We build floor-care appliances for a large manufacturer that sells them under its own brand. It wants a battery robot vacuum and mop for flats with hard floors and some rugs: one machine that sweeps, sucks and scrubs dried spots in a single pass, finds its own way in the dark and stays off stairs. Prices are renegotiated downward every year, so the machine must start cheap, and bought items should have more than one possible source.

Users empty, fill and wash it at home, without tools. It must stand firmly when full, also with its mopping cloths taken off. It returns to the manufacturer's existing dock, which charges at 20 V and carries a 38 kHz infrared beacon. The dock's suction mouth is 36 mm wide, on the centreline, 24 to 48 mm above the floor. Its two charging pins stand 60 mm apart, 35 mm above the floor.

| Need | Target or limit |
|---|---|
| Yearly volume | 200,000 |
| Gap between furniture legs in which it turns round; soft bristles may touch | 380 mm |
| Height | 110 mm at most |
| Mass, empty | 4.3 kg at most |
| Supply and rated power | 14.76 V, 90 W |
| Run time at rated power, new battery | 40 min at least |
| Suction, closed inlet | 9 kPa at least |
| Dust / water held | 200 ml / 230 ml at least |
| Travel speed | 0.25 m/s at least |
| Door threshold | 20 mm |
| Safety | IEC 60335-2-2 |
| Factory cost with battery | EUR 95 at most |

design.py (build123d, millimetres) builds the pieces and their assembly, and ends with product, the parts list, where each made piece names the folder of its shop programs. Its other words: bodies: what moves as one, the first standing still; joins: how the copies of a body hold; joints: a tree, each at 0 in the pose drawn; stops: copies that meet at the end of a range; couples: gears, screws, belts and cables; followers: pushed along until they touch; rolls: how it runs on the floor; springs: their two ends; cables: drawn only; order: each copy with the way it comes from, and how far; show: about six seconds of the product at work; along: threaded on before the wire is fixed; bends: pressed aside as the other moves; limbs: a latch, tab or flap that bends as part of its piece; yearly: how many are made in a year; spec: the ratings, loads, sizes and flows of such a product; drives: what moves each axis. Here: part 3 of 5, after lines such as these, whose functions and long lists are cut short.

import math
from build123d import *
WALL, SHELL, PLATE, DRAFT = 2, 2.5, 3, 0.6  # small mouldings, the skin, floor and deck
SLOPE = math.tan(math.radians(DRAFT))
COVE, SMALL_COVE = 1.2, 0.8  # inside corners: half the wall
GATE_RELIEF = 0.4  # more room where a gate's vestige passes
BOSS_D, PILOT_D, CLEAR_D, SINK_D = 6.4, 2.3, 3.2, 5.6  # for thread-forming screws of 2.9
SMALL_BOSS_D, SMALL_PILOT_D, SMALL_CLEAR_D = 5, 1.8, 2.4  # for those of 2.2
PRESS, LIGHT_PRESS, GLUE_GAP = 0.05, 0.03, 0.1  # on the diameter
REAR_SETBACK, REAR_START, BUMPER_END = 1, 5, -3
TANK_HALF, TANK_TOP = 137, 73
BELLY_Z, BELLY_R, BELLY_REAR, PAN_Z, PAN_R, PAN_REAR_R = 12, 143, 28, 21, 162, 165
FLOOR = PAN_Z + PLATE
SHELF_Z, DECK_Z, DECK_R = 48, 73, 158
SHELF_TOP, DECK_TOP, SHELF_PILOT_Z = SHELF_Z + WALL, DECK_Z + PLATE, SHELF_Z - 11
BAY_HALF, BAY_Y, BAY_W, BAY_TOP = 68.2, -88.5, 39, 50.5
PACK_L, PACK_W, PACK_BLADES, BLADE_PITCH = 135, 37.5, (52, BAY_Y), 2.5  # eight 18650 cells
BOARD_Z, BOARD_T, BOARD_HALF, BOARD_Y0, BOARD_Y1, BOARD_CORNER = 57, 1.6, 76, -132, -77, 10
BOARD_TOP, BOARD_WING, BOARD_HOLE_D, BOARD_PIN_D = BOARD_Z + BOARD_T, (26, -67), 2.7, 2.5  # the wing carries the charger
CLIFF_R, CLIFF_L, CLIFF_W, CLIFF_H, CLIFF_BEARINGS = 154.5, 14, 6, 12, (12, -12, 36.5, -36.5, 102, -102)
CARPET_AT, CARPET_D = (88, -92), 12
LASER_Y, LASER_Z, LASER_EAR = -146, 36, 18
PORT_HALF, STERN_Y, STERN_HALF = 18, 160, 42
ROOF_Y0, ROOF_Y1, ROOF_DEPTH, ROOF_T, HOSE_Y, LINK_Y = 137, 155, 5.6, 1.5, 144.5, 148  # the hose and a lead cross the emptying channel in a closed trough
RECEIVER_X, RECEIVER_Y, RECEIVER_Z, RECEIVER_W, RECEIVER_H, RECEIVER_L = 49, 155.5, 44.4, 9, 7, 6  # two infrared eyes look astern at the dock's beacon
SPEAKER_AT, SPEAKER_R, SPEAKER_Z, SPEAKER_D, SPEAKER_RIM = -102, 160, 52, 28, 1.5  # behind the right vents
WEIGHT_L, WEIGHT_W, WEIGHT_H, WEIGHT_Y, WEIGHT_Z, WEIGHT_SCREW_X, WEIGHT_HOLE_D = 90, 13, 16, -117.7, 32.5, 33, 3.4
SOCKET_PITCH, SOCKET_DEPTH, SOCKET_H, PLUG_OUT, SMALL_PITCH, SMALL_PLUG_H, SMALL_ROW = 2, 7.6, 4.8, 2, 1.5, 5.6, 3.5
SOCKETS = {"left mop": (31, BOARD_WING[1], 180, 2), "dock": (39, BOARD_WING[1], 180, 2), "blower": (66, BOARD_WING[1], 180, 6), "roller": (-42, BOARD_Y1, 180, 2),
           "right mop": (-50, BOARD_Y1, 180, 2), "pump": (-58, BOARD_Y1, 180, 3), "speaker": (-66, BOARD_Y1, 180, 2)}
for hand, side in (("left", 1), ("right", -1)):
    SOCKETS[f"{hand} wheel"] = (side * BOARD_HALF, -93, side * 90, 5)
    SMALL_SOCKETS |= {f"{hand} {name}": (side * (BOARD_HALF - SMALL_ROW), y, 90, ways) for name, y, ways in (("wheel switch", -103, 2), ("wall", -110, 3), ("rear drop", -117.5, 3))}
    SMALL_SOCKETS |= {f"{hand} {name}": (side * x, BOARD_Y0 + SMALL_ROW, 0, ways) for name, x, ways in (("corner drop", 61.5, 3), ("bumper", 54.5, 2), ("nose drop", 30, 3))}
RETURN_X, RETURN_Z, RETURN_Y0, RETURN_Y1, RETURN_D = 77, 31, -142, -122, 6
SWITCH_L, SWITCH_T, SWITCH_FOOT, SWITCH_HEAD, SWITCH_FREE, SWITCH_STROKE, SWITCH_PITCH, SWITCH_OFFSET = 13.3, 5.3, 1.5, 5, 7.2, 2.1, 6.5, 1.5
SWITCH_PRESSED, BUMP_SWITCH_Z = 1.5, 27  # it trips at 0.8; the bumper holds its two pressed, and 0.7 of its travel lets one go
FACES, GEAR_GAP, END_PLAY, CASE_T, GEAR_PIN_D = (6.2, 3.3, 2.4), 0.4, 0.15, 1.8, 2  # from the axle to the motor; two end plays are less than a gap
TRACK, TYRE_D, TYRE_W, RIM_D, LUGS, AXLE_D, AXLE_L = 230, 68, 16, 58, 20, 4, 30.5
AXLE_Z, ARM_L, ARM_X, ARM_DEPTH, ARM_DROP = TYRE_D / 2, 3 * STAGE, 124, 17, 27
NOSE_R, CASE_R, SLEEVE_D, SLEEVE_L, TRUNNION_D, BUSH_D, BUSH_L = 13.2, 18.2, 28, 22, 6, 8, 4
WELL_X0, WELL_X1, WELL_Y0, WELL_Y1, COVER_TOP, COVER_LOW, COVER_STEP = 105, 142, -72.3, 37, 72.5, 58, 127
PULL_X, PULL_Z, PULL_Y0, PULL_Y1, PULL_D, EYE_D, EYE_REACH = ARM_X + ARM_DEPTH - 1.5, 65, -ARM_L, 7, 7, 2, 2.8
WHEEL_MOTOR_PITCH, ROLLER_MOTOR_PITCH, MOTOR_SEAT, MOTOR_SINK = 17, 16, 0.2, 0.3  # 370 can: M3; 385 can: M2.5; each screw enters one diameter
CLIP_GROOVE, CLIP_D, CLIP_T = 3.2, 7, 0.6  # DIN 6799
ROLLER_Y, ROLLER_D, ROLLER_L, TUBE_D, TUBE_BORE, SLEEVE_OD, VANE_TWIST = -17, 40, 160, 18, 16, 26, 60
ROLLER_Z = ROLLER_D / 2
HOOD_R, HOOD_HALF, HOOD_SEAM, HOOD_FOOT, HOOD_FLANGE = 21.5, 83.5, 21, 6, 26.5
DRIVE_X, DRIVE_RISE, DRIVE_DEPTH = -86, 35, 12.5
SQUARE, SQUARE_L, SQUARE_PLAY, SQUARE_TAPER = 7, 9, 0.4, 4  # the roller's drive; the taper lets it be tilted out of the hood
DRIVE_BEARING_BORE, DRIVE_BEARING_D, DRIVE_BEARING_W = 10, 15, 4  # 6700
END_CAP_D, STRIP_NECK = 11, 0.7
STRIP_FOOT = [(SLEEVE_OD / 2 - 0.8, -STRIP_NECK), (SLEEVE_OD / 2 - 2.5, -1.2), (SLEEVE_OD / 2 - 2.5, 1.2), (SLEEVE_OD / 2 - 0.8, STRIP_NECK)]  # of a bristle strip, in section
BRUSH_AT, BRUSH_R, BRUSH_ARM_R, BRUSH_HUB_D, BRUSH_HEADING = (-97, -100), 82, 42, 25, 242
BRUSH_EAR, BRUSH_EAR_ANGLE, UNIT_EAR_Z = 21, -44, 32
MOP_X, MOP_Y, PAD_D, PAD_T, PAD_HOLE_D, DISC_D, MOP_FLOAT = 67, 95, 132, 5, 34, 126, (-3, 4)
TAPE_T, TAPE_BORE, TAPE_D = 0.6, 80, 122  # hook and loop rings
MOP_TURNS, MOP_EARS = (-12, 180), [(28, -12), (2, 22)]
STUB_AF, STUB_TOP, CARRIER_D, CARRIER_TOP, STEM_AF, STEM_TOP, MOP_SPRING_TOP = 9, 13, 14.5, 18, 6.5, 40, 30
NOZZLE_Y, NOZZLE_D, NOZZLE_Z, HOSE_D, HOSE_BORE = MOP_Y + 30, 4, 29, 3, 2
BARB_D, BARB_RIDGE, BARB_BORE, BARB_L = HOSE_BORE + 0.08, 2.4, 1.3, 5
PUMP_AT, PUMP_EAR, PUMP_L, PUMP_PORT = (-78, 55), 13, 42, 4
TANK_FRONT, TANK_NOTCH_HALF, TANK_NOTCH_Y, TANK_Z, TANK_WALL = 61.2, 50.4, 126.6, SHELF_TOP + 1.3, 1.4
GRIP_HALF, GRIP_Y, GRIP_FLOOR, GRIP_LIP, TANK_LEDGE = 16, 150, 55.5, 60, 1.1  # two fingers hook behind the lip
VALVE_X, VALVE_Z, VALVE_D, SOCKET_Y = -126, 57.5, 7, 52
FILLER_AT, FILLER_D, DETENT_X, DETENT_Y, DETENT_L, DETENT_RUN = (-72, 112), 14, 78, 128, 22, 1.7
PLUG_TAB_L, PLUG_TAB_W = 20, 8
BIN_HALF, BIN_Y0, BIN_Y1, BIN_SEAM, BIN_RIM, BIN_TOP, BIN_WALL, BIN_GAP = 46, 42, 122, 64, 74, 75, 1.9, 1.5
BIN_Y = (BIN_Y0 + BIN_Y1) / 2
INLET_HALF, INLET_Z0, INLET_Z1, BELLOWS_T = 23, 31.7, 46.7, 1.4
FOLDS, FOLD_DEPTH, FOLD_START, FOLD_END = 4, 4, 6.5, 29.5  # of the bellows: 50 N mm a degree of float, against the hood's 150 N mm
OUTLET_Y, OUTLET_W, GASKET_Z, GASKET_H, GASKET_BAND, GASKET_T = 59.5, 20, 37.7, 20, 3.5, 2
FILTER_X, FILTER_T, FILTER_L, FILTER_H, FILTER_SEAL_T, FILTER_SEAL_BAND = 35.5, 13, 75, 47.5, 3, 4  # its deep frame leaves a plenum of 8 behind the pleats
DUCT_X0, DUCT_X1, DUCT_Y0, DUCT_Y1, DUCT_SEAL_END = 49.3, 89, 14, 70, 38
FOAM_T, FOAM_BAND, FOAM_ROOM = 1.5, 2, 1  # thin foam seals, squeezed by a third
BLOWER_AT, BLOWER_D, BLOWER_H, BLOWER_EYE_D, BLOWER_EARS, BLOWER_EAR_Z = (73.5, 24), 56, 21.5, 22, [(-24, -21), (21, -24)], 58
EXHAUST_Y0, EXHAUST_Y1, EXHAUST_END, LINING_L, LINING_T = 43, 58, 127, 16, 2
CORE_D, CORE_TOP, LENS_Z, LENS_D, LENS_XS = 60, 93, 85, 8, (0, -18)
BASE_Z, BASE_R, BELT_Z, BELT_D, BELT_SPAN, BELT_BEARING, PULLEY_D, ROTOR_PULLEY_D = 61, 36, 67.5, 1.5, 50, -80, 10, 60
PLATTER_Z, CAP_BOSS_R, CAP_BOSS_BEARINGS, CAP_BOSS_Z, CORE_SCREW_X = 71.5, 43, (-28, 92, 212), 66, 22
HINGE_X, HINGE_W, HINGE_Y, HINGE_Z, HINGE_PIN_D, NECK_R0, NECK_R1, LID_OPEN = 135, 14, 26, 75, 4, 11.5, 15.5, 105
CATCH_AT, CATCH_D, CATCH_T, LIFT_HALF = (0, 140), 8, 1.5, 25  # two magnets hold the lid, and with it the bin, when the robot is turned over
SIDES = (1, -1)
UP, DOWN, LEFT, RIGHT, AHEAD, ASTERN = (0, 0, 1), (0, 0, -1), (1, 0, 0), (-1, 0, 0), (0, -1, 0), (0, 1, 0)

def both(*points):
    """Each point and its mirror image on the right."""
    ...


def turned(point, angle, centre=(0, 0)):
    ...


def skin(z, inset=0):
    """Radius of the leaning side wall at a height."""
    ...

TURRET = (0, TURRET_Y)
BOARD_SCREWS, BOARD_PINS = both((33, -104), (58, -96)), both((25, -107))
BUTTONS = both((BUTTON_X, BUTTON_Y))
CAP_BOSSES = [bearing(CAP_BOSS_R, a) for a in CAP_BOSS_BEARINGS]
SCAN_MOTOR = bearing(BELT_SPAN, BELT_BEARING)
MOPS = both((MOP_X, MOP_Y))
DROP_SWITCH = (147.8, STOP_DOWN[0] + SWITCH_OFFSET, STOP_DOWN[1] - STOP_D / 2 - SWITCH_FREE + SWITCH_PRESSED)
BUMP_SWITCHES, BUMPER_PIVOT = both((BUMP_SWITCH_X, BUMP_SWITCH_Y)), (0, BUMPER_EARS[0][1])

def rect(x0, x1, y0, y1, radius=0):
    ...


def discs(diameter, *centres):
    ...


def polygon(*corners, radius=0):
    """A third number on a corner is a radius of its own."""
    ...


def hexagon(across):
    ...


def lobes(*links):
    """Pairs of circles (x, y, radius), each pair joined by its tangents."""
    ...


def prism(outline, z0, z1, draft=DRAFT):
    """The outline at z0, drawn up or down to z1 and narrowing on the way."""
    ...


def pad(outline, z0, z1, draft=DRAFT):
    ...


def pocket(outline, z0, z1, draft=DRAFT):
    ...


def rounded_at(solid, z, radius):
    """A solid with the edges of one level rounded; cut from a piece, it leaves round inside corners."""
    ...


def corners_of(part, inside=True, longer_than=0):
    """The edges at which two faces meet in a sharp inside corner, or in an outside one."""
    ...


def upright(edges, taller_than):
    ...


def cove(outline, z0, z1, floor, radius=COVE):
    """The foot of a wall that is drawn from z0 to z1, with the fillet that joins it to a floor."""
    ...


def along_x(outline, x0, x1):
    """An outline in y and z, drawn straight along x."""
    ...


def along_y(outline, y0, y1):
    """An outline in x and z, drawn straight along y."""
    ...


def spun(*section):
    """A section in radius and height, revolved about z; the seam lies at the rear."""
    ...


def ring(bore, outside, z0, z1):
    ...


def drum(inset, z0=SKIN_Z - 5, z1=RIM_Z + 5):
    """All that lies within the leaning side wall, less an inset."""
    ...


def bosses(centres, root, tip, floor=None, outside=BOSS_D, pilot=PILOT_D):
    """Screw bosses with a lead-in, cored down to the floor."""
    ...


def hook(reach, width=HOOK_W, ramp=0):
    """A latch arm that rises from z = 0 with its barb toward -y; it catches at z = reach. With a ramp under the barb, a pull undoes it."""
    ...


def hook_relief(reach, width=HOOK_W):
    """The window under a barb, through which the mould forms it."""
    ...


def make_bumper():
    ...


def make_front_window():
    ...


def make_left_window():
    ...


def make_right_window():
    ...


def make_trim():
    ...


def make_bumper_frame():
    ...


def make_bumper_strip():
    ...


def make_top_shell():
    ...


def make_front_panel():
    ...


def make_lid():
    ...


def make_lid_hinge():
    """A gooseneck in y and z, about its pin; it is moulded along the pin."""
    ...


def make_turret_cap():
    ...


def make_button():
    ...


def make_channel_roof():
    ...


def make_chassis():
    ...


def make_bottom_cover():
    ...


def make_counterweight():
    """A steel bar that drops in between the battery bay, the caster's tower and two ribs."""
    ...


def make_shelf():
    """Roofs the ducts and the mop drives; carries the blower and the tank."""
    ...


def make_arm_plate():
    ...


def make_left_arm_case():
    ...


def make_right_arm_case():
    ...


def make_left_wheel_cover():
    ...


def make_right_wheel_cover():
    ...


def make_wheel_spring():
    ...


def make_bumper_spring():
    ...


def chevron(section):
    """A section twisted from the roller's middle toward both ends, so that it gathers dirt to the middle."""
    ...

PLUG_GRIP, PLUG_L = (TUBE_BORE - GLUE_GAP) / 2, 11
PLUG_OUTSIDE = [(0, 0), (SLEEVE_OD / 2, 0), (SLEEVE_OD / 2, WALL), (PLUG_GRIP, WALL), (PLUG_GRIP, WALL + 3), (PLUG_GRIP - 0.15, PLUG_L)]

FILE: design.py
def make_drive_plug():
    """Softer than the gear's square, so that the wear is on the roller, which is renewed."""
    gap = -DRIVE_X + CASE_T - DRIVE_BEARING_W - ROLLER_L / 2 - WALL  # from the square's root to the plug's face
    half = (SQUARE + SQUARE_PLAY) / 2 - gap * math.tan(math.radians(SQUARE_TAPER))
    with BuildPart() as plug:
        add(spun(*PLUG_OUTSIDE, (0, PLUG_L)))
        pocket(rect(-half, half, -half, half), 0, SQUARE_L - gap + 1.3, SQUARE_TAPER)
        pocket(rect(-half - 0.6, half + 0.6, -half - 0.6, half + 0.6), 0, 1, 45)
        with PolarLocations(0, 4):
            pocket(rect(4.9, 6.3, -2.2, 2.2, 0.6), PLUG_L, WALL + 2)
    return plug.part


def make_idle_plug():
    with BuildPart() as plug:
        add(spun(*PLUG_OUTSIDE, (6.5, PLUG_L), (6.35, WALL), (4.9, WALL), (4.8, 9), (0, 9)))
        pocket(discs(3 - PRESS), 0, 9, 0)
    return plug.part


def make_end_cap():
    with BuildPart() as cap:
        add(spun((3.5 - PRESS / 2, 0), (END_CAP_D / 2, 0), (END_CAP_D / 2, 3), (8, 3), (8, 4.9), (0, 4.9), (0, 3.6), (2.7, 3.6), (2.7, 3), (3.5 - PRESS / 2, 3)))  # 683 bearing
    return cap.part


BELLOWS_Y = ROLLER_Y + HOOD_R + WALL - 0.4
BELLOWS_L = BIN_Y0 - BELLOWS_Y + 0.5


def bellows_shape(grow):
    """The duct along z, with its folds; its inside, or grown by a wall, its outside."""
    half = (INLET_Z1 - INLET_Z0) / 2
    with BuildPart() as shape:
        for z, fold in ((0, 0), *[(FOLD_START + k * (FOLD_END - FOLD_START) / (2 * FOLDS), k % 2 * FOLD_DEPTH) for k in range(2 * FOLDS + 1)], (BELLOWS_L, 0)):
            with BuildSketch(Plane.XY.offset(z)):
                RectangleRounded(2 * (INLET_HALF + grow + fold), 2 * (half + grow + fold), 1.5 + grow + fold)
        loft(ruled=True)
        if not grow:  # the folds' inner ridges are blunt
            pad(rect(-INLET_HALF - 0.5, INLET_HALF + 0.5, -half - 0.5, half + 0.5, 2), FOLD_START + 1, FOLD_END - 1, 0)
    return shape.part


def make_bellows():
    half = (INLET_Z1 - INLET_Z0) / 2
    lip = rect(-INLET_HALF - 3.8, INLET_HALF + 3.8, -half - 3.8, half + 3.8, 4)
    with BuildPart() as bellows:
        add(bellows_shape(BELLOWS_T))
        pad(lip, 0, 2, 0)
        pad(lip, BELLOWS_L - 1.6, BELLOWS_L, 0)  # between the bin and the wall of its well
        pad(lip, BELLOWS_L - 5.6, BELLOWS_L - 4, 0)  # before that wall
        add(bellows_shape(0), mode=Mode.SUBTRACT)
    return bellows.part


# ---------------------------------------------------------------- side brush

ARM_ROOT, ARM_TIP, ARM_T, TUFT_ROOT, TUFT_W = (11, 9), (BRUSH_ARM_R, 4.4), 3, BRUSH_ARM_R - 15, 3  # radius and height of an arm's underside


def arm_height(radius):
    return ARM_ROOT[1] + (radius - ARM_ROOT[0]) * (ARM_TIP[1] - ARM_ROOT[1]) / (ARM_TIP[0] - ARM_ROOT[0])


COLLAR_AF, COLLAR_TOP = 18, PAN_Z - 0.5  # the arms' collar is moulded round the hexagonal hub


def make_brush_hub():
    base, top = ARM_ROOT[1], COLLAR_TOP
    with BuildPart() as hub:
        pad(hexagon(COLLAR_AF), base, top)
        add(spun((5.5, base + 1.8), (7.1, base + 1.8), (7.2, top), (5.4, top)), mode=Mode.SUBTRACT)
        pocket(discs(6.2), base, 12, 0)
        pocket(rect(-3.15, 3.15, -3.15, 3.15), top, 14)  # the gearmotor's 6 mm square
        pocket(discs(CLEAR_D), 12, 14, 0)
    return hub.part


def make_side_brush():
    """Three rubber arms on a collar; 2 N fold an arm back from a wall."""
    base = ARM_ROOT[1]
    with BuildPart() as brush:
        pad(discs(BRUSH_HUB_D - 1), base, COLLAR_TOP, 1)
        with PolarLocations(0, 3):
            add(along_y(polygon(ARM_ROOT, ARM_TIP, (ARM_TIP[0], ARM_TIP[1] + ARM_T), (ARM_ROOT[0], base + ARM_T)), -2.7, 2.7))
            add(along_y(polygon((TUFT_ROOT, 0), (BRUSH_R, 0), (BRUSH_R, arm_height(BRUSH_R) + 1.8), (TUFT_ROOT, arm_height(TUFT_ROOT) + 1.8)), -TUFT_W / 2, TUFT_W / 2), mode=Mode.SUBTRACT)
        pocket(hexagon(COLLAR_AF), base, COLLAR_TOP)
    return brush.part


# ---------------------------------------------------------------- mops

CARRIER_Z = PAD_T + PLATE + 0.2


def make_mop_carrier():
    with BuildPart() as carrier:
        pad(discs(CARRIER_D), CARRIER_Z, CARRIER_TOP)
        pad(hexagon(STEM_AF + 0.2), CARRIER_TOP, STEM_TOP)
        pocket(hexagon(STUB_AF + 0.3), CARRIER_Z, STUB_TOP)
        pocket(discs(6 + GLUE_GAP), STUB_TOP, STUB_TOP + 2, 0)
        pocket(discs(PILOT_D + 0.06), STEM_TOP, STUB_TOP + 4)
    return carrier.part


def make_mop_disc():
    r, top = DISC_D / 2, PAD_T + PLATE
    with BuildPart() as disc:
        add(spun((0, PAD_T), (r, PAD_T), (r - 0.1, top + 2.8), (r - 1.7, top + 2.8), (r - 1.8, top), (0, top)))
        pocket(discs(CARRIER_D + 1) - hexagon(STUB_AF), top, top - GATE_RELIEF, 0)  # under the carrier's gate
        pad(hexagon(STUB_AF), top, STUB_TOP)
        with PolarLocations(0, 6):
            pad(rect(CARRIER_D / 2 + 2, r - 1, -0.7, 0.7), top, top + 2.5, 0)
        with BuildSketch() as windows:  # water runs through them to the pad
            with PolarLocations(NOZZLE_Y - MOP_Y, 6, start_angle=30):
                RectangleRounded(12, 21, 4)
        pocket(windows.sketch, PAD_T, top, 0)
        pocket(discs(6 + GLUE_GAP), STUB_TOP, STUB_TOP - 2, 0)
        pocket(discs(5.4), PAD_T, STUB_TOP - 3.5)
    return disc.part


def make_mop_pad():
    with BuildPart() as cloth:
        add(ring(PAD_HOLE_D, PAD_D, 0, PAD_T - 2 * TAPE_T))
    return cloth.part


# ---------------------------------------------------------------- bin and tank

def bin_ports():
    """Inlet, outlet behind the filter, and emptying port; each with the way its slide leaves."""
    inlet = along_y(rect(-INLET_HALF + 1, INLET_HALF - 1, INLET_Z0 + 1, INLET_Z1 - 1, 2), BIN_Y0 + 2.6, -40)
    outlet = along_x(rect(OUTLET_Y - OUTLET_W / 2, OUTLET_Y + OUTLET_W / 2, GASKET_Z - 9, GASKET_Z + 9, 2), BIN_HALF - 2.6, 120)
    port = along_y(rect(-PORT_HALF + 3.5, PORT_HALF - 3.5, GASKET_Z - 7.5, GASKET_Z + 4.5, 2), BIN_Y1 - 2.6, 200)
    return [(inlet, "-Y"), (outlet, "+X"), (port, "+Y")]


def make_bin():
    plan, floor = rect(-BIN_HALF, BIN_HALF, BIN_Y0, BIN_Y1, 3), FLOOR + BIN_WALL
    with BuildPart() as box:
        pad(plan, BIN_SEAM, FLOOR)
        pad(plan, BIN_SEAM, BIN_RIM)
        pad(rect(-BIN_HALF - 1.2, BIN_HALF + 1.2, BIN_Y - 7, BIN_Y + 7), BIN_SEAM, BIN_SEAM + WALL, 0)  # ledges for the lid's latches
        room = prism(rect(-BIN_HALF + BIN_WALL, BIN_HALF - BIN_WALL, BIN_Y0 + BIN_WALL, BIN_Y1 - BIN_WALL, 1.6), BIN_RIM, floor)
        filter_seat = prism(rect(FILTER_X - FILTER_T / 2 - 1, FILTER_X + FILTER_T / 2, BIN_Y0, BIN_Y1), floor, BIN_RIM, 0)  # square, like the filter's frame
        add([rounded_at(room, floor, SMALL_COVE), room & filter_seat], mode=Mode.SUBTRACT)
        # a riser behind the inlet keeps the dirt from falling back
        riser = rect(-INLET_HALF - 2, INLET_HALF + 2, BIN_Y0 - 5, BIN_Y0 + 16, 3.4)
        add((prism(riser, floor, INLET_Z1 + 9) + cove(riser, floor, INLET_Z1, floor, SMALL_COVE)) & prism(rect(-BIN_HALF, BIN_HALF, BIN_Y0 + 1.5, BIN_Y), floor, BIN_RIM, 0))
        add(rounded_at(prism(rect(-INLET_HALF, INLET_HALF, BIN_Y0 + BIN_WALL + 0.2, BIN_Y0 + 14, 1.4), INLET_Z1 + 9, floor), floor, SMALL_COVE), mode=Mode.SUBTRACT)
        x = FILTER_X - FILTER_T / 2 + FILTER_H * SLOPE
        for y0, y1 in ((BIN_Y0 + 1, BIN_Y0 + 6), (BIN_Y1 - 6, BIN_Y1 - 1)):  # guides, against which the filter's seal presses it
            pad(rect(x - 2.1, x, y0, y1), floor, BIN_TOP - 8)
        fillet(upright(corners_of(box.part), 25).filter_by_position(Axis.X, -BIN_HALF, x - 1), SMALL_COVE - 0.1)
        add([port for port, _ in bin_ports()], mode=Mode.SUBTRACT)
    return box.part


BIN_REACH = BIN_TOP + WALL - BIN_SEAM + 0.05
BIN_HOOKS = [Pos(side * (BIN_HALF + 1.3), BIN_Y, BIN_TOP + WALL) * Rot(0, 0, -side * 90) * Rot(0, 180, 0) for side in SIDES]


def make_bin_lid():
    top, inset = BIN_TOP + WALL, BIN_WALL + 0.2
    with BuildPart() as lid:
        pad(rect(-BIN_HALF, BIN_HALF, BIN_Y0, BIN_Y1, 3) + rect(-BIN_HALF - 3.5, BIN_HALF + 3.5, BIN_Y - 8, BIN_Y + 8, 1), BIN_TOP, top, 0)
        rim = lambda k: rect(-BIN_HALF + inset + k, FILTER_X - FILTER_T / 2 - 0.2 - k, BIN_Y0 + inset + k, BIN_Y1 - inset - k, 2.5 - k)
        pad(rim(0) - rim(1.2), BIN_TOP, BIN_TOP - 2.5, 0)
        pad(rect(FILTER_X - 0.7, FILTER_X + 0.7, BIN_Y - 25, BIN_Y + 25), BIN_TOP, FLOOR + BIN_WALL + FILTER_H + 0.1, 0)  # keeps the filter down
        for side in SIDES:  # two finger hollows
            pad(rect(-19, 19, BIN_Y + side * 2, BIN_Y + side * 20, 6), BIN_TOP, BIN_TOP - 8)
            pocket(rect(-17.2, 17.2, BIN_Y + side * 3.8, BIN_Y + side * 18.2, 4.2), top, BIN_TOP - 6.2)
        fillet(corners_of(lid.part, longer_than=20), SMALL_COVE)
        with Locations(*BIN_HOOKS):
            add(hook(BIN_REACH))
            add(hook_relief(BIN_REACH), mode=Mode.SUBTRACT)
    return lid.part


# Foam frames: half the opening's width and height, the band round it and its outer corner
OUTLET_GASKET, PORT_GASKET = ((OUTLET_W + 1) / 2, GASKET_H / 2, GASKET_BAND, 3), (PORT_HALF, GASKET_H / 2, GASKET_BAND, 3)
LID_GASKET = (BIN_HALF - FOAM_BAND, BIN_Y1 - BIN_Y - FOAM_BAND, FOAM_BAND, 3)
FILTER_GASKET = (FILTER_L / 2 - FILTER_SEAL_BAND, FILTER_H / 2 - FILTER_SEAL_BAND, FILTER_SEAL_BAND, 1)


def gasket(x, y, band, corner, thickness=GASKET_T):
    with BuildPart() as frame:
        pad(rect(-x - band, x + band, -y - band, y + band, corner) - rect(-x, x, -y, y, 1), 0, thickness, 0)
    return frame.part


def make_outlet_gasket():
    return gasket(*OUTLET_GASKET)


def make_port_gasket():
    return gasket(*PORT_GASKET)


def make_lid_gasket():
    return gasket(*LID_GASKET, FOAM_T)


def make_filter_gasket():
    return gasket(*FILTER_GASKET, FILTER_SEAL_T)


DUCT_MIDDLE = ((DUCT_X0 + DUCT_X1) / 2, (DUCT_Y0 + DUCT_Y1) / 2)

def duct_gasket_corners():
    """A band on the duct's walls, about the duct's middle; it is open where the bin's own gasket seals."""
    x, y, b, end = DUCT_X1 - DUCT_MIDDLE[0], DUCT_Y1 - DUCT_MIDDLE[1], FOAM_BAND, DUCT_SEAL_END - DUCT_MIDDLE[1]
    return [(-x - b, end), (-x - b, -y - b), (x + b, -y - b), (x + b, y + b), (0.7 - x, y + b), (0.7 - x, y), (x, y), (x, -y), (-x, -y), (-x, end)]


def make_duct_gasket():
    with BuildPart() as band:
        pad(polygon(*duct_gasket_corners(), radius=0.8), 0, FOAM_T, 0)
    return band.part


def make_emptying_flap():  # glued along its top; the robot's own suction holds it shut, the dock's draws it open
    with BuildPart() as flap:
        pad(rect(-PORT_HALF + 1, PORT_HALF - 1, -GASKET_H / 2 + 0.7, GASKET_H / 2 - 0.7, 2), 0, 1, 0)
    return flap.part


def make_blower_gasket():
    with BuildPart() as seal:
        add(ring(BLOWER_EYE_D, BLOWER_EYE_D + 14, 0, FOAM_T))
    return seal.part


def make_muffler():  # a foam lining for each wall of the exhaust; the way between them is wider than the blower's mouth
    with BuildPart() as lining:
        rise = (DECK_Z - SHELF_TOP) / 2 - 0.3
        pad(rect(-LINING_L / 2, LINING_L / 2, -rise, rise, 1), 0, LINING_T, 0)
    return lining.part


def tank_plan(inset):
    x, y, notch = TANK_HALF + 0.3 - inset, TANK_FRONT - 0.3 + inset, TANK_NOTCH_HALF - 0.3 + inset
    corners = [(notch, TANK_NOTCH_Y - 0.3 + inset), (notch, y), (x, y), (x, 190)]
    with BuildSketch() as plan:
        add(polygon(*corners, *[(-a, b) for a, b in corners[::-1]]))
        for corner, radius in zip(corners, (2.5 + inset, 4 - inset, 4 - inset)):
            fillet([plan.vertices().sort_by_distance((*at, 0))[0] for at in both(corner)], radius)
    return plan.sketch


def tank_stern_notch():
    return prism(rect(-RECEIVER_X - 6, RECEIVER_X + 6, TANK_NOTCH_Y, 200), PAN_Z - 1, TANK_Z)


def tank_valve_hole():
    return along_y(discs(VALVE_D + GLUE_GAP, (VALVE_X, VALVE_Z)), 0, TANK_FRONT + TANK_WALL + 0.5)


def tank_grip(grow):
    """The finger pocket behind the rear wall; grown by a wall, the lump that it makes in the water."""
    plan = rect(-GRIP_HALF - grow, GRIP_HALF + grow, GRIP_Y - grow, 200, 4 + grow)
    lump = rounded_at(prism(plan, TANK_TOP, GRIP_FLOOR - grow), GRIP_FLOOR - grow, TANK_WALL / 2 + grow)
    if grow:
        return lump & drum(REAR_SETBACK + 1)
    return lump & (drum(REAR_SETBACK + WALL) + prism(rect(-50, 50, 0, 200), GRIP_LIP, TANK_TOP, 0))


def filler_hollow(grow):
    """A fingertip gets under the plug's tab here."""
    x, y = FILLER_AT
    return rect(x - PLUG_TAB_L - 10 - grow, x - FILLER_D / 2 - 3 + grow, y - 7 - grow, y + 7 + grow, 3 + grow)


def make_tank():
    """Open below for its floor, which is hot-plate welded against a ledge all round; the rear wall runs on down as an apron that closes the body."""
    back, rebate, roof = REAR_SETBACK, TANK_Z + TANK_WALL, TANK_TOP - TANK_WALL
    flanks, stern = (rounded_at(prism(plan, rebate, roof), roof, TANK_WALL / 2) for plan in (tank_plan(TANK_WALL), discs(2 * skin(rebate, back + TANK_WALL + TANK_LEDGE))))
    with BuildPart() as tank:
        add(prism(tank_plan(0), PAN_Z, TANK_TOP) & drum(back))
        add([flanks & stern, drum(back + TANK_WALL, PAN_Z, rebate)], mode=Mode.SUBTRACT)
        # a hood round the valve, open just above the floor, so that the pump draws the tank empty
        pad(rect(VALVE_X - 6.6, VALVE_X + 6.6, TANK_FRONT + 0.8, TANK_FRONT + 11) - rect(VALVE_X - 5, VALVE_X + 5, 0, TANK_FRONT + 9.4), TANK_TOP - 1, rebate + 1.3)
        add(tank_grip(TANK_WALL))
        add([tank_stern_notch(), tank_valve_hole(), tank_grip(0)], mode=Mode.SUBTRACT)
        pad(discs(FILLER_D + 9.6, FILLER_AT), TANK_TOP - 1, TANK_TOP - 4.4)
        pad(filler_hollow(TANK_WALL), TANK_TOP - 1, TANK_TOP - 5 - TANK_WALL)
        pocket(discs(FILLER_D + 6, FILLER_AT) + rect(FILLER_AT[0] - 15, FILLER_AT[0], FILLER_AT[1] - 5, FILLER_AT[1] + 5), TANK_TOP, TANK_TOP - 2.6, 0)
        pocket(filler_hollow(0), TANK_TOP, TANK_TOP - 5)
        pocket(discs(FILLER_D, FILLER_AT), TANK_TOP, TANK_TOP - 5, 0)
        fillet(corners_of(tank.part, longer_than=23).filter_by_position(Axis.Z, rebate + 1, TANK_TOP), TANK_WALL / 2)
    return tank.part


def make_tank_floor():
    rebate = TANK_Z + TANK_WALL
    with BuildPart() as floor:
        add(prism(tank_plan(0.35), TANK_Z, rebate, 0) & drum(REAR_SETBACK + TANK_WALL + 0.1))
        for side in SIDES:
            for x, y1 in ((60, 145), (112, 110)):  # runners
                pad(rect(side * x - 0.7, side * x + 0.7, TANK_FRONT + 4, y1), TANK_Z, SHELF_TOP, 0)
            add(along_x(polygon((DETENT_Y - 6, TANK_Z), (DETENT_Y - 0.7, TANK_Z), (DETENT_Y - 0.7 - DETENT_RUN, SHELF_TOP + 0.1), (DETENT_Y - 3.4, SHELF_TOP + 0.1)), side * (DETENT_X - 4), side * (DETENT_X + 4)))
    return floor.part


def make_filler_plug():
    r = FILLER_D / 2
    with BuildPart() as plug:
        add(spun((0, 2), (r + 2.5, 2), (r + 2.5, 0), (r + 0.3, 0), (r + 0.3, -1.9), (r + 0.6, -2.4), (r - 0.5, -4.5), (r - 1.7, -4.5), (r - 1.7, 0), (0, 0)))  # its bead catches under the tank's roof
        pad(rect(-PLUG_TAB_L, 0, -PLUG_TAB_W / 2, PLUG_TAB_W / 2, 3), 0, 2, 0)  # the tab that it is peeled out by
        pocket(discs(0.8), 0, 2, 0)  # lets air in as the pump draws
    return plug.part


# ---------------------------------------------------------------- scanner

BEARING_Z = PLATTER_Z - 7.5


def make_scanner_base():
    top = BASE_Z + WALL
    outline = lambda inset: lobes(((0, 0, BASE_R - inset), (*SCAN_MOTOR, 14.5 - inset)))
    with BuildPart() as base:
        pad(outline(0), BASE_Z, DECK_Z)
        pad(lobes(*[((*p, 4.2), (0, 0, 12)) for p in CAP_BOSSES]), BASE_Z, top, 0)
        add(rounded_at(prism(outline(CASE_T), DECK_Z, top), top, CASE_T / 2), mode=Mode.SUBTRACT)
        pad(discs(BOSS_D + 0.6, *CAP_BOSSES), top, CAP_BOSS_Z, 1.5)
        add(spun((8.1, top), (8.1, top - 0.5), (13, top - 0.5), (13, top), (11.6, top, 0.7), (11.5, BEARING_Z), (10 - GLUE_GAP / 2, BEARING_Z), (10 - GLUE_GAP / 2, BEARING_Z + 2.6), (9.85, BEARING_Z + 6.4), (9.55, BEARING_Z + 7), (8.3, BEARING_Z + 7)))  # 6804 bearing
        pocket(discs(16 + GLUE_GAP), BASE_Z, top, 0)
        pocket(discs(CLEAR_D + 0.2, *CAP_BOSSES), CAP_BOSS_Z, BASE_Z, 1)
        pocket(discs(6.1, SCAN_MOTOR), BASE_Z, top, 0)
        pocket(discs(2.2, *[(SCAN_MOTOR[0] + k * 8.5, SCAN_MOTOR[1]) for k in SIDES]), BASE_Z, top, 0)
    return base.part


CORE_Z = BELT_Z + 1.1


def make_scanner_platter():
    top, groove, race, foot = PLATTER_Z + CASE_T, (ROTOR_PULLEY_D - BELT_D) / 2, 16 + GLUE_GAP / 2, BELT_Z - 2.5
    with BuildPart() as platter:
        add(spun((5 + GLUE_GAP / 2, top), (CORE_D / 2 - 1.9, top), (CORE_D / 2 - 1.75, CORE_Z), (groove, CORE_Z), (groove, BELT_Z - 0.9, BELT_D / 2 - 0.05), (groove + 1.6, BELT_Z - 1.2), (groove + 1.7, foot),
                 (26.7, foot), (26.5, PLATTER_Z, CASE_T / 2), (18, PLATTER_Z, CASE_T / 2), (17.8, foot), (race + 0.45, foot), (race + 0.1, foot + 0.6), (race, PLATTER_Z, 0.45),
                 (15.3, PLATTER_Z, 0.3), (15, BEARING_Z + 7), (14.4, BEARING_Z + 7), (13, PLATTER_Z), (5 + GLUE_GAP / 2, PLATTER_Z)))  # a round relief beside the bearing's shoulder
        pocket(discs(SMALL_CLEAR_D, *both((CORE_SCREW_X, 0))), PLATTER_Z, top, 0)
    return platter.part


HEAD_TOP = PLATTER_Z + CASE_T + 1.6


def lens_holes():
    return along_y(discs(LENS_D, *[(x, LENS_Z) for x in LENS_XS]), 10, 80)


def make_scanner_core():
    r = CORE_D / 2
    with BuildPart() as core:
        add(spun((0, CORE_TOP), (r - 0.4, CORE_TOP), (r, CORE_Z + 1.2), (r + 0.9, CORE_Z + 1.2), (r + 1, CORE_Z), (r - 1.6, CORE_Z), (r - 2, CORE_TOP - 1.6, SMALL_COVE), (0, CORE_TOP - 1.6)))
        fillet(core.edges().filter_by(GeomType.CIRCLE).group_by(Axis.Z)[-1], 1)
        add(lens_holes(), mode=Mode.SUBTRACT)
        bosses(both((CORE_SCREW_X, 0)), CORE_TOP - 1, HEAD_TOP, CORE_TOP - 5, SMALL_BOSS_D - 0.6, SMALL_PILOT_D)
    return core.part


PULLEY_RIM, PULLEY_L, PULLEY_BORE, GROOVE_R = 11.5, 5, 2.03, 1


def make_scanner_pulley():
    with BuildPart() as pulley:
        with BuildSketch(Plane.XZ):
            add(rect(PULLEY_BORE / 2, PULLEY_RIM / 2, 0, PULLEY_L))
            with Locations(((PULLEY_D - BELT_D) / 2 + GROOVE_R + 2, PULLEY_L / 2)):
                SlotCenterToCenter(4, 2 * GROOVE_R, mode=Mode.SUBTRACT)
        revolve(axis=Axis.Z)
    return pulley.part


BOARD_OUTLINE = [(BOARD_HALF, BOARD_WING[1]), BOARD_WING, (BOARD_WING[0], BOARD_Y1 + 2), (BOARD_WING[0] - 2, BOARD_Y1), (-BOARD_HALF, BOARD_Y1), (-BOARD_HALF, BOARD_Y0 + BOARD_CORNER), (BOARD_CORNER - BOARD_HALF, BOARD_Y0),
                 (BOARD_HALF - BOARD_CORNER, BOARD_Y0), (BOARD_HALF, BOARD_Y0 + BOARD_CORNER)]


def make_main_board():
    with BuildPart() as board:
        pad(polygon(*BOARD_OUTLINE) - discs(BOARD_HOLE_D, *BOARD_SCREWS) - discs(BOARD_PIN_D, *BOARD_PINS), 0, BOARD_T, 0)
    return board.part


# ---------------------------------------------------------------- bought parts, to their makers' sizes

def pan_screw(d, length, head, height, point=0.8):
    with BuildPart() as screw:
        add(spun((0, height), (head / 3, height), (head / 2, height * 0.55), (head / 2, 0), (d / 2, 0), (d / 2, point * d - length), (d * (0.5 - point / 2), -length), (0, -length)))
        pocket(rect(-head / 4, head / 4, -d / 9, d / 9) + rect(-d / 9, d / 9, -head / 4, head / 4), height, height * 0.4, 0)
    return screw.part


def make_countersunk_screw(d=2.9, length=9.5):
    with BuildPart() as screw:
        add(spun((0, 0), (SINK_D / 2, 0), (d / 2, (d - SINK_D) / 2), (d / 2, 0.8 * d - length), (0.3, -length), (0, -length)))
        pocket(rect(-1.4, 1.4, -0.3, 0.3) + rect(-0.3, 0.3, -1.4, 1.4), 0, -1, 0)
    return screw.part


def make_ring(bore, outside, width):
    """A washer, a bush or one ring of a ball bearing."""
    with BuildPart() as part:
        add(ring(bore, outside, 0, width))
    return part.part


def make_clip():
    """An E-clip, open toward +y."""
    with BuildPart() as clip:
        add(ring(CLIP_GROOVE, CLIP_D, 0, CLIP_T))
        pocket(polygon((-1.35, 0), (1.35, 0), (1.35, 1.2), (2.2, CLIP_D / 2), (-2.2, CLIP_D / 2), (-1.35, 1.2)), 0, CLIP_T, 0)
    return clip.part


def make_pin(d, length):
    """A dowel or a disc magnet."""
    with BuildPart() as pin:
        pad(discs(d), 0, length, 0)
        chamfer(pin.edges().filter_by(GeomType.CIRCLE), 0.2)
    return pin.part


def make_motor(d, length, boss, boss_h, shaft, pitch, thread, encoder=False):
    """A brushed motor's can: its face on z = 0, tapped along y."""
    with BuildPart() as can:
        add(spun((shaft / 2 + 0.02, boss_h), (boss / 2, boss_h), (boss / 2, 0), (d / 2 - 0.8, 0), (d / 2, -0.8), (d / 2, 2.5 - length), (d / 2 - 0.5, 2.5 - length), (d / 2 - 0.5, -length),
                 (shaft / 2 + 0.02, -length), (shaft / 2 + 0.02, 2 - length), (d / 3 + 0.2, 2 - length), (d / 3 + 0.2, -3.5), (shaft / 2 + 0.02, -3.5)))
        pocket(discs(thread, (0, pitch / 2), (0, -pitch / 2)), 0, -3.6, 0)
        for side in SIDES:
            pad(rect(-1.2, 1.2, side * d / 3 - 0.2, side * d / 3 + 0.2), -length, -length - 2.5, 0)
        if encoder:  # the board with its Hall sensors and socket
            pad(discs(d - 1) - discs(shaft + 1), -length - 1, -length - 2.5, 0)
            pad(rect(7.6, 11, -3.5, 3.5), -length - 2.5, -length - 6, 0)
    return can.part


def make_rotor(d, length, shaft, reach, encoder=False):
    with BuildPart() as rotor:
        pad(discs(shaft), -length - 5.5 * encoder, reach, 0)
        chamfer(rotor.edges().group_by(Axis.Z)[-1], 0.2)
        pad(discs(2 * d / 3 - 0.4), 2.5 - length, -4, 0)
        if encoder:  # the eight-pole disc
            pad(discs(14), -length - 3.5, -length - 5.5, 0)
    return rotor.part


def make_brush_gearmotor():
    with BuildPart() as unit:
        pad(discs(32), 0, 14, 0)
        pad(rect(-BRUSH_EAR - 3.5, BRUSH_EAR + 3.5, -3.5, 3.5, 3.4), UNIT_EAR_Z - FLOOR, UNIT_EAR_Z - FLOOR + WALL, 0)
        pad(discs(24.4, (0, 3)), 14, 31, 0)
        pocket(discs(CLEAR_D, *both((BRUSH_EAR, 0))), 0, 14, 0)
        pocket(discs(9.1), 0, 10, 0)
    return unit.part


def make_brush_output():
    with BuildPart() as shaft:
        pad(discs(9), -PLATE, 9.9, 0)
        pad(rect(-3, 3, -3, 3), -PLATE, 14 - FLOOR, 0)
        pocket(discs(PILOT_D), 14 - FLOOR, -2, 0)
    return shaft.part


def make_mop_gearmotor():
    ear = UNIT_EAR_Z - FLOOR
    with BuildPart() as unit:
        pad(discs(30) + rect(0, 21, -15, 17, 2), 0, 22, 0)
        add(along_x(discs(23.8, (7, 12)), 21, 52))
        pad(lobes(((*MOP_EARS[0], 3.6), (19, -9, 4)), ((*MOP_EARS[1], 3.6), (2, 13, 4))), ear, ear + WALL, 0)
        pocket(discs(CLEAR_D, *MOP_EARS), ear, ear + WALL, 0)
        pocket(discs(14.1), 0, 22, 0)
    return unit.part


def make_mop_output():
    with BuildPart() as sleeve:
        add(ring(10.6, 14, CARRIER_TOP + MOP_FLOAT[1] - FLOOR, 22))
        pad(discs(12) - hexagon(STEM_AF + 0.25), MOP_SPRING_TOP - FLOOR, STEM_TOP + MOP_FLOAT[0] - FLOOR, 0)
    return sleeve.part


def make_blower_housing():
    y0, y1, x1 = EXHAUST_Y0 + 0.3 - BLOWER_AT[1], EXHAUST_Y1 - 0.2 - BLOWER_AT[1], WELL_X0 + 4 - BLOWER_AT[0]
    scroll = lambda t: discs(BLOWER_D - 2 * t) + polygon((-13, 23 - t), (4, y1 - t), (x1 + t, y1 - t), (x1 + t, y0 + t), (15, y0 + t), (0, 0))
    ear = BLOWER_EAR_Z - SHELF_TOP - 1
    with BuildPart() as housing:
        pad(scroll(0), 0, BLOWER_H, 0)
        pad(lobes(*[((*p, 3.6), (0, 0, 10)) for p in BLOWER_EARS]), ear, ear + WALL, 0)
        pocket(scroll(1.2), 1.2, BLOWER_H - 1.2, 0)
        pad(discs(32), 12.5, BLOWER_H + 4, 0)  # stator and driver
        pocket(discs(BLOWER_EYE_D), 0, 1.2, 0)
        pocket(discs(3.05), 12.5, BLOWER_H + 2, 0)
        pocket(discs(CLEAR_D, *BLOWER_EARS), ear, ear + WALL, 0)
    return housing.part


def make_impeller():
    with BuildPart() as impeller:
        pad(discs(44), 10.5, 11.7, 0)
        pad(discs(44) - discs(BLOWER_EYE_D), 2, 3, 0)
        with PolarLocations(0, 9):
            pad(polygon((10, 0), (17, 5), (17.5, 12.5), (16.7, 12.5), (16.2, 5.5), (10, 1)), 3, 10.5, 0)
        pad(discs(3), 7, BLOWER_H + 1.8, 0)
    return impeller.part


def barb(root, heading):
    """A ridged stem for hose of 2 mm bore."""
    return Plane(root, z_dir=heading).location * spun((0, -1), (BARB_D / 2, -1), (BARB_D / 2, BARB_L / 2), (BARB_RIDGE / 2, BARB_L / 2), (HOSE_BORE / 2, BARB_L), (0, BARB_L))


def make_pump():
    ear, head = UNIT_EAR_Z - FLOOR, -PUMP_L / 2
    ports = both((PUMP_PORT, ear))
    with BuildPart() as pump:
        add(along_x(discs(17, (0, 8.5)), head, -head))
        add([barb((head, *port), RIGHT) for port in ports])
        add([along_x(discs(BARB_BORE, *ports), head - BARB_L, head + 2), along_x(discs(12, (0, ear)), head + 2, head + 4)], mode=Mode.SUBTRACT)
        pad(rect(-3.6, 3.6, -PUMP_EAR - 3.6, PUMP_EAR + 3.6, 3.5), ear, ear + WALL, 0)
        pocket(discs(CLEAR_D, (0, PUMP_EAR), (0, -PUMP_EAR)), ear, ear + WALL, 0)
    return pump.part


def make_nozzle(ways):
    """A barbed tee or elbow whose leg points down."""
    rise, reach = NOZZLE_Z - PAN_Z, NOZZLE_D / 2 + BARB_L
    with BuildPart() as nozzle:
        pad(discs(NOZZLE_D), 0, rise + 2, 0)
        pad(discs(NOZZLE_D + 2), PLATE, PLATE + 1, 0)
        add([barb((way[0] * NOZZLE_D / 2, 0, rise), way) for way in (RIGHT, LEFT)[:ways]])
        pocket(discs(BARB_BORE + 0.5), 0, rise + 1, 0)
        add(along_x(discs(BARB_BORE, (0, rise)), -reach, reach * (ways - 1)), mode=Mode.SUBTRACT)
    return nozzle.part


def make_hose(*way):
    """Through points, each with its heading."""
    with BuildPart() as hose:
        with BuildLine() as middle:
            for (a, leaving), (b, arriving) in zip(way, way[1:]):
                if (Vector(b) - Vector(a)).get_angle(Vector(leaving)) < 0.01:
                    Line(a, b)
                else:
                    Spline(a, b, tangents=(leaving, arriving))
        with BuildSketch(Plane(way[0][0], z_dir=way[0][1])):
            Circle(HOSE_D / 2)
            Circle(HOSE_BORE / 2, mode=Mode.SUBTRACT)
        sweep(path=middle.wire())
    return hose.part


def off_barb(root, heading):
    """The straight end of a hose that leaves a barb."""
    return [(tuple(Vector(root) + Vector(heading) * run), heading) for run in (0.2, BARB_L + 0.5)]


def onto_barb(root, heading):
    return [(point, tuple(-Vector(heading))) for point, _ in off_barb(root, heading)[::-1]]


PUMP_IN, PUMP_OUT = ((PUMP_AT[0] - PUMP_L / 2, PUMP_AT[1] - side * PUMP_PORT, UNIT_EAR_Z) for side in SIDES)


def make_tank_hose():
    return make_hose(*off_barb((VALVE_X, SOCKET_Y, SHELF_Z), DOWN), *onto_barb(PUMP_IN, RIGHT))


def make_pump_hose():
    return make_hose(*off_barb(PUMP_OUT, RIGHT), ((-126, 85, 28), ASTERN), ((-104, 115, 28), (1, 0.6, 0)), *onto_barb((-MOP_X - NOZZLE_D / 2, NOZZLE_Y, NOZZLE_Z), RIGHT))


def make_link_hose():
    x = MOP_X - NOZZLE_D / 2
    over_channel = [((side * (PORT_HALF + 4), HOSE_Y, SHELF_Z - HOSE_D / 2 - 0.4), LEFT) for side in SIDES[::-1]]
    return make_hose(*off_barb((-x, NOZZLE_Y, NOZZLE_Z), LEFT), ((-44, 134, 36), (1, 0.9, 0.7)), *over_channel, ((44, 134, 36), (1, -0.9, -0.7)), *onto_barb((x, NOZZLE_Y, NOZZLE_Z), RIGHT))


def make_tank_valve():
    with BuildPart() as valve:
        add(spun((1, -7), (VALVE_D / 2, -7), (VALVE_D / 2, 0), (4.5, 0), (4.5, 1.5), (2.5, 1.5), (2.5, 7), (1, 7)))
    return valve.part


def make_valve_socket():
    rise = VALVE_Z - SHELF_TOP
    with BuildPart() as socket:
        pad(rect(-5, 5, -5, 7.5, 1.5), 0, rise + 5, 0)
        pad(discs(VALVE_D), 0, -WALL, 0)
        add(barb((0, 0, -WALL), DOWN))
        add(along_y(discs(5.1, (0, rise)), -1, 8), mode=Mode.SUBTRACT)
        pocket(discs(BARB_BORE), -WALL - BARB_L, rise, 0)
    return socket.part


def make_filter():
    half, height = FILTER_L / 2, FILTER_H
    with BuildPart() as cartridge:
        pad(rect(-FILTER_T / 2, FILTER_T / 2, -half, half), height, 0)
        pleats = [(3.8 - FILTER_T / 2 + (-1) ** k * 3, 4 + k * (height - 8) / 16) for k in range(17)]  # they lie level, and lead the air along to the outlet
        for side in SIDES:
            add(along_y(polygon(*[(x + side * 0.4, z) for x, z in pleats], (side * FILTER_T, height - 4), (side * FILTER_T, 4)), 4 - half, half - 4), mode=Mode.SUBTRACT)
    return cartridge.part


def make_battery():
    r = PACK_W / 4
    with BuildPart() as pack:
        add(along_x(discs(2 * r, *[(k * r, z) for k in SIDES for z in (r, 3 * r)]) + rect(-2 * r + 1.5, 2 * r - 1.5, 1.5, PACK_W - 1.5, r - 1), -PACK_L / 2, PACK_L / 2))
        pad(rect(-45, 45, -r - 3, r + 3), 3 * r, BAY_TOP - BELLY_Z, 0)  # protection board under its foam pad
        with Locations((PACK_BLADES[0], 0)):
            pad(rect(-8, 8, -3, 3), 3 * r, BAY_TOP - BELLY_Z, 0)
            with GridLocations(BLADE_PITCH, 0, 5, 1):
                pocket(rect(-0.3, 0.3, -2.2, 2.2), BAY_TOP - BELLY_Z, BAY_TOP - BELLY_Z - 4.3, 0)
    return pack.part


def make_battery_connector():
    """Five blades that reach down into the pack; it is soldered under the board, whose underside is z = 0."""
    foot = BAY_TOP - BOARD_Z
    with BuildPart() as connector:
        pad(rect(-6.9, 6.9, -2.1, 2.1), 0, foot, 0)
        with GridLocations(BLADE_PITCH, 0, 5, 1):
            pad(rect(-0.3, 0.3, -2, 2), foot, foot - 4, 0)
    return connector.part


def make_switch_case():
    """A sealed long-stroke microswitch with flying leads: a broad side on z = 0, the plunger toward +y."""
    with BuildPart() as case:
        pad(rect(-SWITCH_L / 2, SWITCH_L / 2, -SWITCH_FOOT, SWITCH_HEAD) - discs(2, *both((SWITCH_PITCH / 2, 0))), 0, SWITCH_T, 0)
        add(along_y(discs(1.7, (-SWITCH_OFFSET, SWITCH_T / 2)), 1.5, SWITCH_HEAD), mode=Mode.SUBTRACT)
    return case.part


def make_switch_plunger():
    with BuildPart() as plunger:
        add(along_y(discs(1.6, (-SWITCH_OFFSET, SWITCH_T / 2)), 1.5 + SWITCH_STROKE, SWITCH_FREE))
    return plunger.part


def make_tact_body():
    with BuildPart() as body:
        pad(rect(-3, 3, -3, 3), 0, 3.5, 0)
        for y in (2.25, -2.25):
            pad(rect(-4.5, 4.5, y - 0.35, y + 0.35), 0, 0.3, 0)
        pocket(discs(3.6), 3.5, 1, 0)
    return body.part


def make_tact_plunger():
    with BuildPart() as plunger:
        pad(discs(3.5), 1.25, 7, 0)
    return plunger.part


def make_socket(ways):
    """A JST PH side-entry socket with its keyed plug in it; the mouth lies at y = 0 and faces -y."""
    half = (ways - 1) * SOCKET_PITCH / 2 + 1.95
    with BuildPart() as socket:
        pad(rect(-half, half, 0, SOCKET_DEPTH), 0, SOCKET_H, 0)
        pocket(rect(0.8 - half, half - 0.8, SOCKET_DEPTH - 1.6, SOCKET_DEPTH), 0, SOCKET_H, 0)
        pad(rect(0.1 - half, half - 0.1, -PLUG_OUT, 0), 0.4, SOCKET_H - 0.3, 0)
        pocket(rect(-0.5, 0.5, 0, 4), SOCKET_H, SOCKET_H - 0.6, 0)
    return socket.part


def make_small_socket(ways):
    """A JST ZH top-entry socket with its keyed plug in it; the pins lie along x."""
    half = (ways + 1) * SMALL_PITCH / 2
    with BuildPart() as socket:
        pad(rect(-half, half, -2.2, 1.3), 0, 4.5, 0)
        pad(rect(0.2 - half, half - 0.2, -1.7, 1), 4.5, SMALL_PLUG_H, 0)
        pocket(rect(-0.4, 0.4, -2.2, -1.7), 4.5, 2, 0)
    return socket.part


def make_cliff_sensor():
    with BuildPart() as sensor:
        pad(rect(-CLIFF_L / 2, CLIFF_L / 2, -CLIFF_W / 2, CLIFF_W / 2, 1), 0, PLATE, 0)
        pad(rect(-CLIFF_L / 2 - 0.8, CLIFF_L / 2 + 0.8, -CLIFF_W / 2 - 0.8, CLIFF_W / 2 + 0.8, 1), PLATE, CLIFF_H, 0)
        pocket(discs(4, *both((3.5, 0))), 0, 1, 0)
    return sensor.part


def make_side_sensor():
    with BuildPart() as sensor:
        pad(rect(-6.5, 6.5, -4.5, 4.5, 0.8), 0, 4, 0)
        pocket(discs(3, *both((3, 0))), 0, 0.6, 0)
    return sensor.part


def make_dock_receiver():
    with BuildPart() as receiver:
        pad(rect(-RECEIVER_W / 2, RECEIVER_W / 2, -RECEIVER_H / 2, RECEIVER_H / 2), -RECEIVER_L, 0, 0)
        pocket(rect(-1.5, 1.5, -2.5, 2.5, 0.5), 0, -2, 0)  # the slit that narrows its view
    return receiver.part


def make_carpet_sensor():
    with BuildPart() as sensor:
        add(spun((0, 0), (CARPET_D / 2, 0), (CARPET_D / 2, 5), (CARPET_D / 2 + 1, 5), (CARPET_D / 2 + 1, 10), (0, 10)))
    return sensor.part


def make_line_laser():
    with BuildPart() as unit:
        pad(rect(-13, 13, -10, 4, 2), 0, 19, 0)
        pad(rect(-LASER_EAR - 3.6, LASER_EAR + 3.6, -3.6, 3.6, 3.5) - discs(CLEAR_D, *both((LASER_EAR, 0))), 0, WALL, 0)
        add(along_y(discs(6, (0, 4.5), (0, 13.5)), -10, -8.5), mode=Mode.SUBTRACT)
    return unit.part


def make_speaker():
    with BuildPart() as speaker:
        add(spun((0, -1.5), (5, -1.8), (12, 0), (SPEAKER_D / 2, 0), (SPEAKER_D / 2, -SPEAKER_RIM), (11.6, -SPEAKER_RIM), (10.5, -3.2), (6.75, -3.2), (6.75, -5), (0, -5)))
    return speaker.part


def make_fixed_coil():
    with BuildPart() as coil:
        add(spun((0, -1.6), (13, -1.6), (13, 0), (8, 0), (8, 9), (5.5, 9), (5.5, 1.5), (0, 1.5)))
    return coil.part


def make_turning_coil():
    with BuildPart() as coil:
        add(ring(4, 10, 0, PLATTER_Z + CASE_T - BASE_Z - 2.5))
    return coil.part


def make_optical_head():
    rise = LENS_Z - HEAD_TOP + 1.6
    with BuildPart() as head:
        pad(discs(54) - discs(SMALL_CLEAR_D, *both((CORE_SCREW_X, 0))), 0, 1.6, 0)
        pad(rect(-17, 9, -14, 10, 2) + rect(-22, 0, 5, 12), 1.6, rise + 4.5, 0)
        for x, reach in zip(LENS_XS, (27.4, 16.5)):  # the line sensor's lens and the laser
            add(along_y(discs(LENS_D - 0.5, (x, rise)), 8, reach))
    return head.part


def make_scanner_belt():
    r1, r2 = ROTOR_PULLEY_D / 2, PULLEY_D / 2
    spread = math.degrees(math.acos((r1 - r2) / BELT_SPAN))
    a0, a1, b0, b1 = *(turned((r1, 0), k * spread) for k in SIDES), *(turned((r2, 0), k * spread, (BELT_SPAN, 0)) for k in SIDES)
    with BuildPart() as belt:
        with BuildLine() as middle:
            Line(a0, b0)
            ThreePointArc(b0, (BELT_SPAN + r2, 0), b1)
            Line(b1, a1)
            ThreePointArc(a1, (-r1, 0), a0)
        with BuildSketch(Plane(origin=(*a0, 0), z_dir=(b0[0] - a0[0], b0[1] - a0[1], 0))):
            Circle(BELT_D / 2)
        sweep(path=middle.wire())
    return belt.part


def make_bristle_strip():
    r, tip = SLEEVE_OD / 2, ROLLER_D / 2 - 0.2
    with BuildPart() as strip:
        add(chevron(polygon(*STRIP_FOOT, (r, STRIP_NECK), (tip, 1.2), (tip, -1.2), (r, -STRIP_NECK))))
    return strip.part


def make_bristle_tuft():
    with BuildSketch() as side:
        with BuildLine():
            Polyline((BRUSH_ARM_R, ARM_TIP[1] + 1.8), (TUFT_ROOT, arm_height(TUFT_ROOT) + 1.8), (TUFT_ROOT, arm_height(TUFT_ROOT)), ARM_TIP)
            ThreePointArc(ARM_TIP, (60, 1), (BRUSH_R, 0.1))
            Line((BRUSH_R, 0.1), (BRUSH_R, 1.3))
            ThreePointArc((BRUSH_R, 1.3), (60, 2.5), (BRUSH_ARM_R, ARM_TIP[1] + 1.8))
        make_face()
    half = TUFT_W / 2
    with BuildPart() as tuft:
        add(along_y(side.sketch, -6, 6))
        add(prism(polygon((TUFT_ROOT - 1, half), (BRUSH_ARM_R, half), (BRUSH_R + 1, 4.5), (BRUSH_R + 1, -4.5), (BRUSH_ARM_R, -half), (TUFT_ROOT - 1, -half)), 0, 10, 0), mode=Mode.INTERSECT)
    return tuft.part


# ---------------------------------------------------------------- where the pieces stand; of a pair, the left comes first

FLIP = Rot(180, 0, 0)
ARMS = [Plane((side * ARM_X, -ARM_L, AXLE_Z), (0, 1, 0), (side, 0, 0)).location for side in SIDES]
AXLES = [arm * Pos(ARM_L, 0) for arm in ARMS]
DRIVE = Plane((DRIVE_X, ROLLER_Y, ROLLER_Z), (0, *turned((1, 0), DRIVE_RISE)), (-1, 0, 0)).location
ROLLER = Plane((0, ROLLER_Y, ROLLER_Z), (0, 1, 0), (1, 0, 0)).location
SCANNER = Pos(*TURRET)
SCAN_DRIVE = SCANNER * Pos(*SCAN_MOTOR, BASE_Z) * Rot(0, 0, 90)
BRUSH = Pos(*BRUSH_AT) * Rot(0, 0, BRUSH_HEADING)
MOP_PLACES = [Pos(*mop) * Rot(0, 0, turn) for mop, turn in zip(MOPS, MOP_TURNS)]
SPEAKER = Rot(0, 0, SPEAKER_AT) * Pos(0, -SPEAKER_R, SPEAKER_Z) * Rot(90, 0, 0)
BLOWER = Pos(*BLOWER_AT, SHELF_TOP + 1)

SWITCHES = [Plane((side * DROP_SWITCH[0] - SWITCH_T / 2, *DROP_SWITCH[1:]), (0, 1, 0), (1, 0, 0)).location for side in SIDES] + [Pos(x, y, BUMP_SWITCH_Z) for x, y in BUMP_SWITCHES]
BIN_INSET = (BIN_SEAM - GASKET_Z) * SLOPE
BIN_OUTLET = Plane((BIN_HALF - BIN_INSET, OUTLET_Y, GASKET_Z), (0, 1, 0), (1, 0, -SLOPE)).location
BIN_PORT = Plane((0, BIN_Y1 - BIN_INSET, GASKET_Z), (1, 0, 0), (0, 1, -SLOPE)).location
FILTER_FACE = Plane((FILTER_X + (FILTER_T - FILTER_H * SLOPE) / 2, BIN_Y, FLOOR + BIN_WALL + FILTER_H / 2), (0, 1, 0), (1, 0, -SLOPE)).location
LININGS = [Plane((EXHAUST_END - 1 - LINING_L / 2, y - way * (DECK_Z - SHELF_Z) / 2 * SLOPE, (SHELF_TOP + DECK_Z) / 2), (1, 0, 0), (0, way, SLOPE)).location for y, way in zip((EXHAUST_Y0, EXHAUST_Y1), SIDES)]
REARWARD = Rot(-90, 0, 0)  # turns a piece's z to +y
END_CAP_X = HOOD_HALF - 0.6
WHEEL_MOTOR_L, ROLLER_MOTOR_L, SCAN_MOTOR_L, MOTOR_D, ROLLER_MOTOR_D = 31, 37.8, 12.3, 24.4, 27.7


def at(points, z, turn=Rot(0, 0, 0), frame=Pos(0, 0, 0)):
    return [frame * Pos(x, y, z) * turn for x, y in points]


def sockets(ways, kind=SOCKETS):
    return [Pos(x, y, BOARD_TOP) * Rot(0, 0, heading) for x, y, heading, count in kind.values() if count == ways]


def copies(piece, *groups):
    return [place * piece for group in groups for place in group]


if __name__ == "__main__":
    screw, short_screw, long_screw = (pan_screw(2.9, length, 5.5, 2.4) for length in (9.5, 6.5, 13))
    small_screw, sunk_screw = pan_screw(2.2, 9.5, 4.2, 1.8), make_countersunk_screw()
    magnet, bush, tape = make_pin(6, 2), make_ring(AXLE_D + 0.02, BUSH_D, BUSH_L), make_ring(TAPE_BORE, TAPE_D, TAPE_T)
    assembly = Compound(children=[
        make_chassis(),  # Chassis-1
        make_bottom_cover(),  # Bottom cover-1
        Pos(0, WEIGHT_Y, WEIGHT_Z) * make_counterweight(),  # Counterweight-1
        make_shelf(),  # Shelf-1
        make_channel_roof(),  # Channel roof-1
        make_top_shell(),  # Top shell-1
        make_front_panel(),  # Front panel-1
        make_lid(),  # Lid-1
        *copies(make_pin(CATCH_D, CATCH_T), at([CATCH_AT], DECK_TOP), at([CATCH_AT], DECK_TOP - CATCH_T - 0.1)),  # Lid magnet
        *copies(make_lid_hinge(), [Pos(x, y, HINGE_Z) * Plane.YZ.location for x, y in both((HINGE_X, HINGE_Y))]),  # Lid hinge
        SCANNER * make_turret_cap(),  # Turret cap-1
        *copies(make_button(), at(BUTTONS, 0)),  # Button
        make_bumper(),  # Bumper-1
        make_trim(),  # Trim-1
        make_front_window(),  # Front window-1
        make_left_window(),  # Left window-1
        make_right_window(),  # Right window-1
        make_bumper_frame(),  # Bumper frame-1
        make_bumper_strip(),  # Bumper strip-1
        *copies(make_bumper_spring(), at(both((RETURN_X, RETURN_Y0)), RETURN_Z, REARWARD)),  # Bumper spring
        *copies(make_arm_plate(), ARMS),  # Arm plate
        ARMS[0] * make_left_arm_case(),  # Left arm case-1
        ARMS[1] * make_right_arm_case(),  # Right arm case-1
        make_left_wheel_cover(),  # Left wheel cover-1
        make_right_wheel_cover(),  # Right wheel cover-1
        *copies(make_wheel_spring(), at(both((PULL_X, PULL_Y0)), PULL_Z, REARWARD)),  # Wheel spring
        *copies(make_motor(MOTOR_D, WHEEL_MOTOR_L, 6.4, 1.5, 2, WHEEL_MOTOR_PITCH, 3, True), ARMS),  # Wheel motor
        *copies(make_rotor(MOTOR_D, WHEEL_MOTOR_L, 2, 14, True), ARMS),  # Wheel rotor
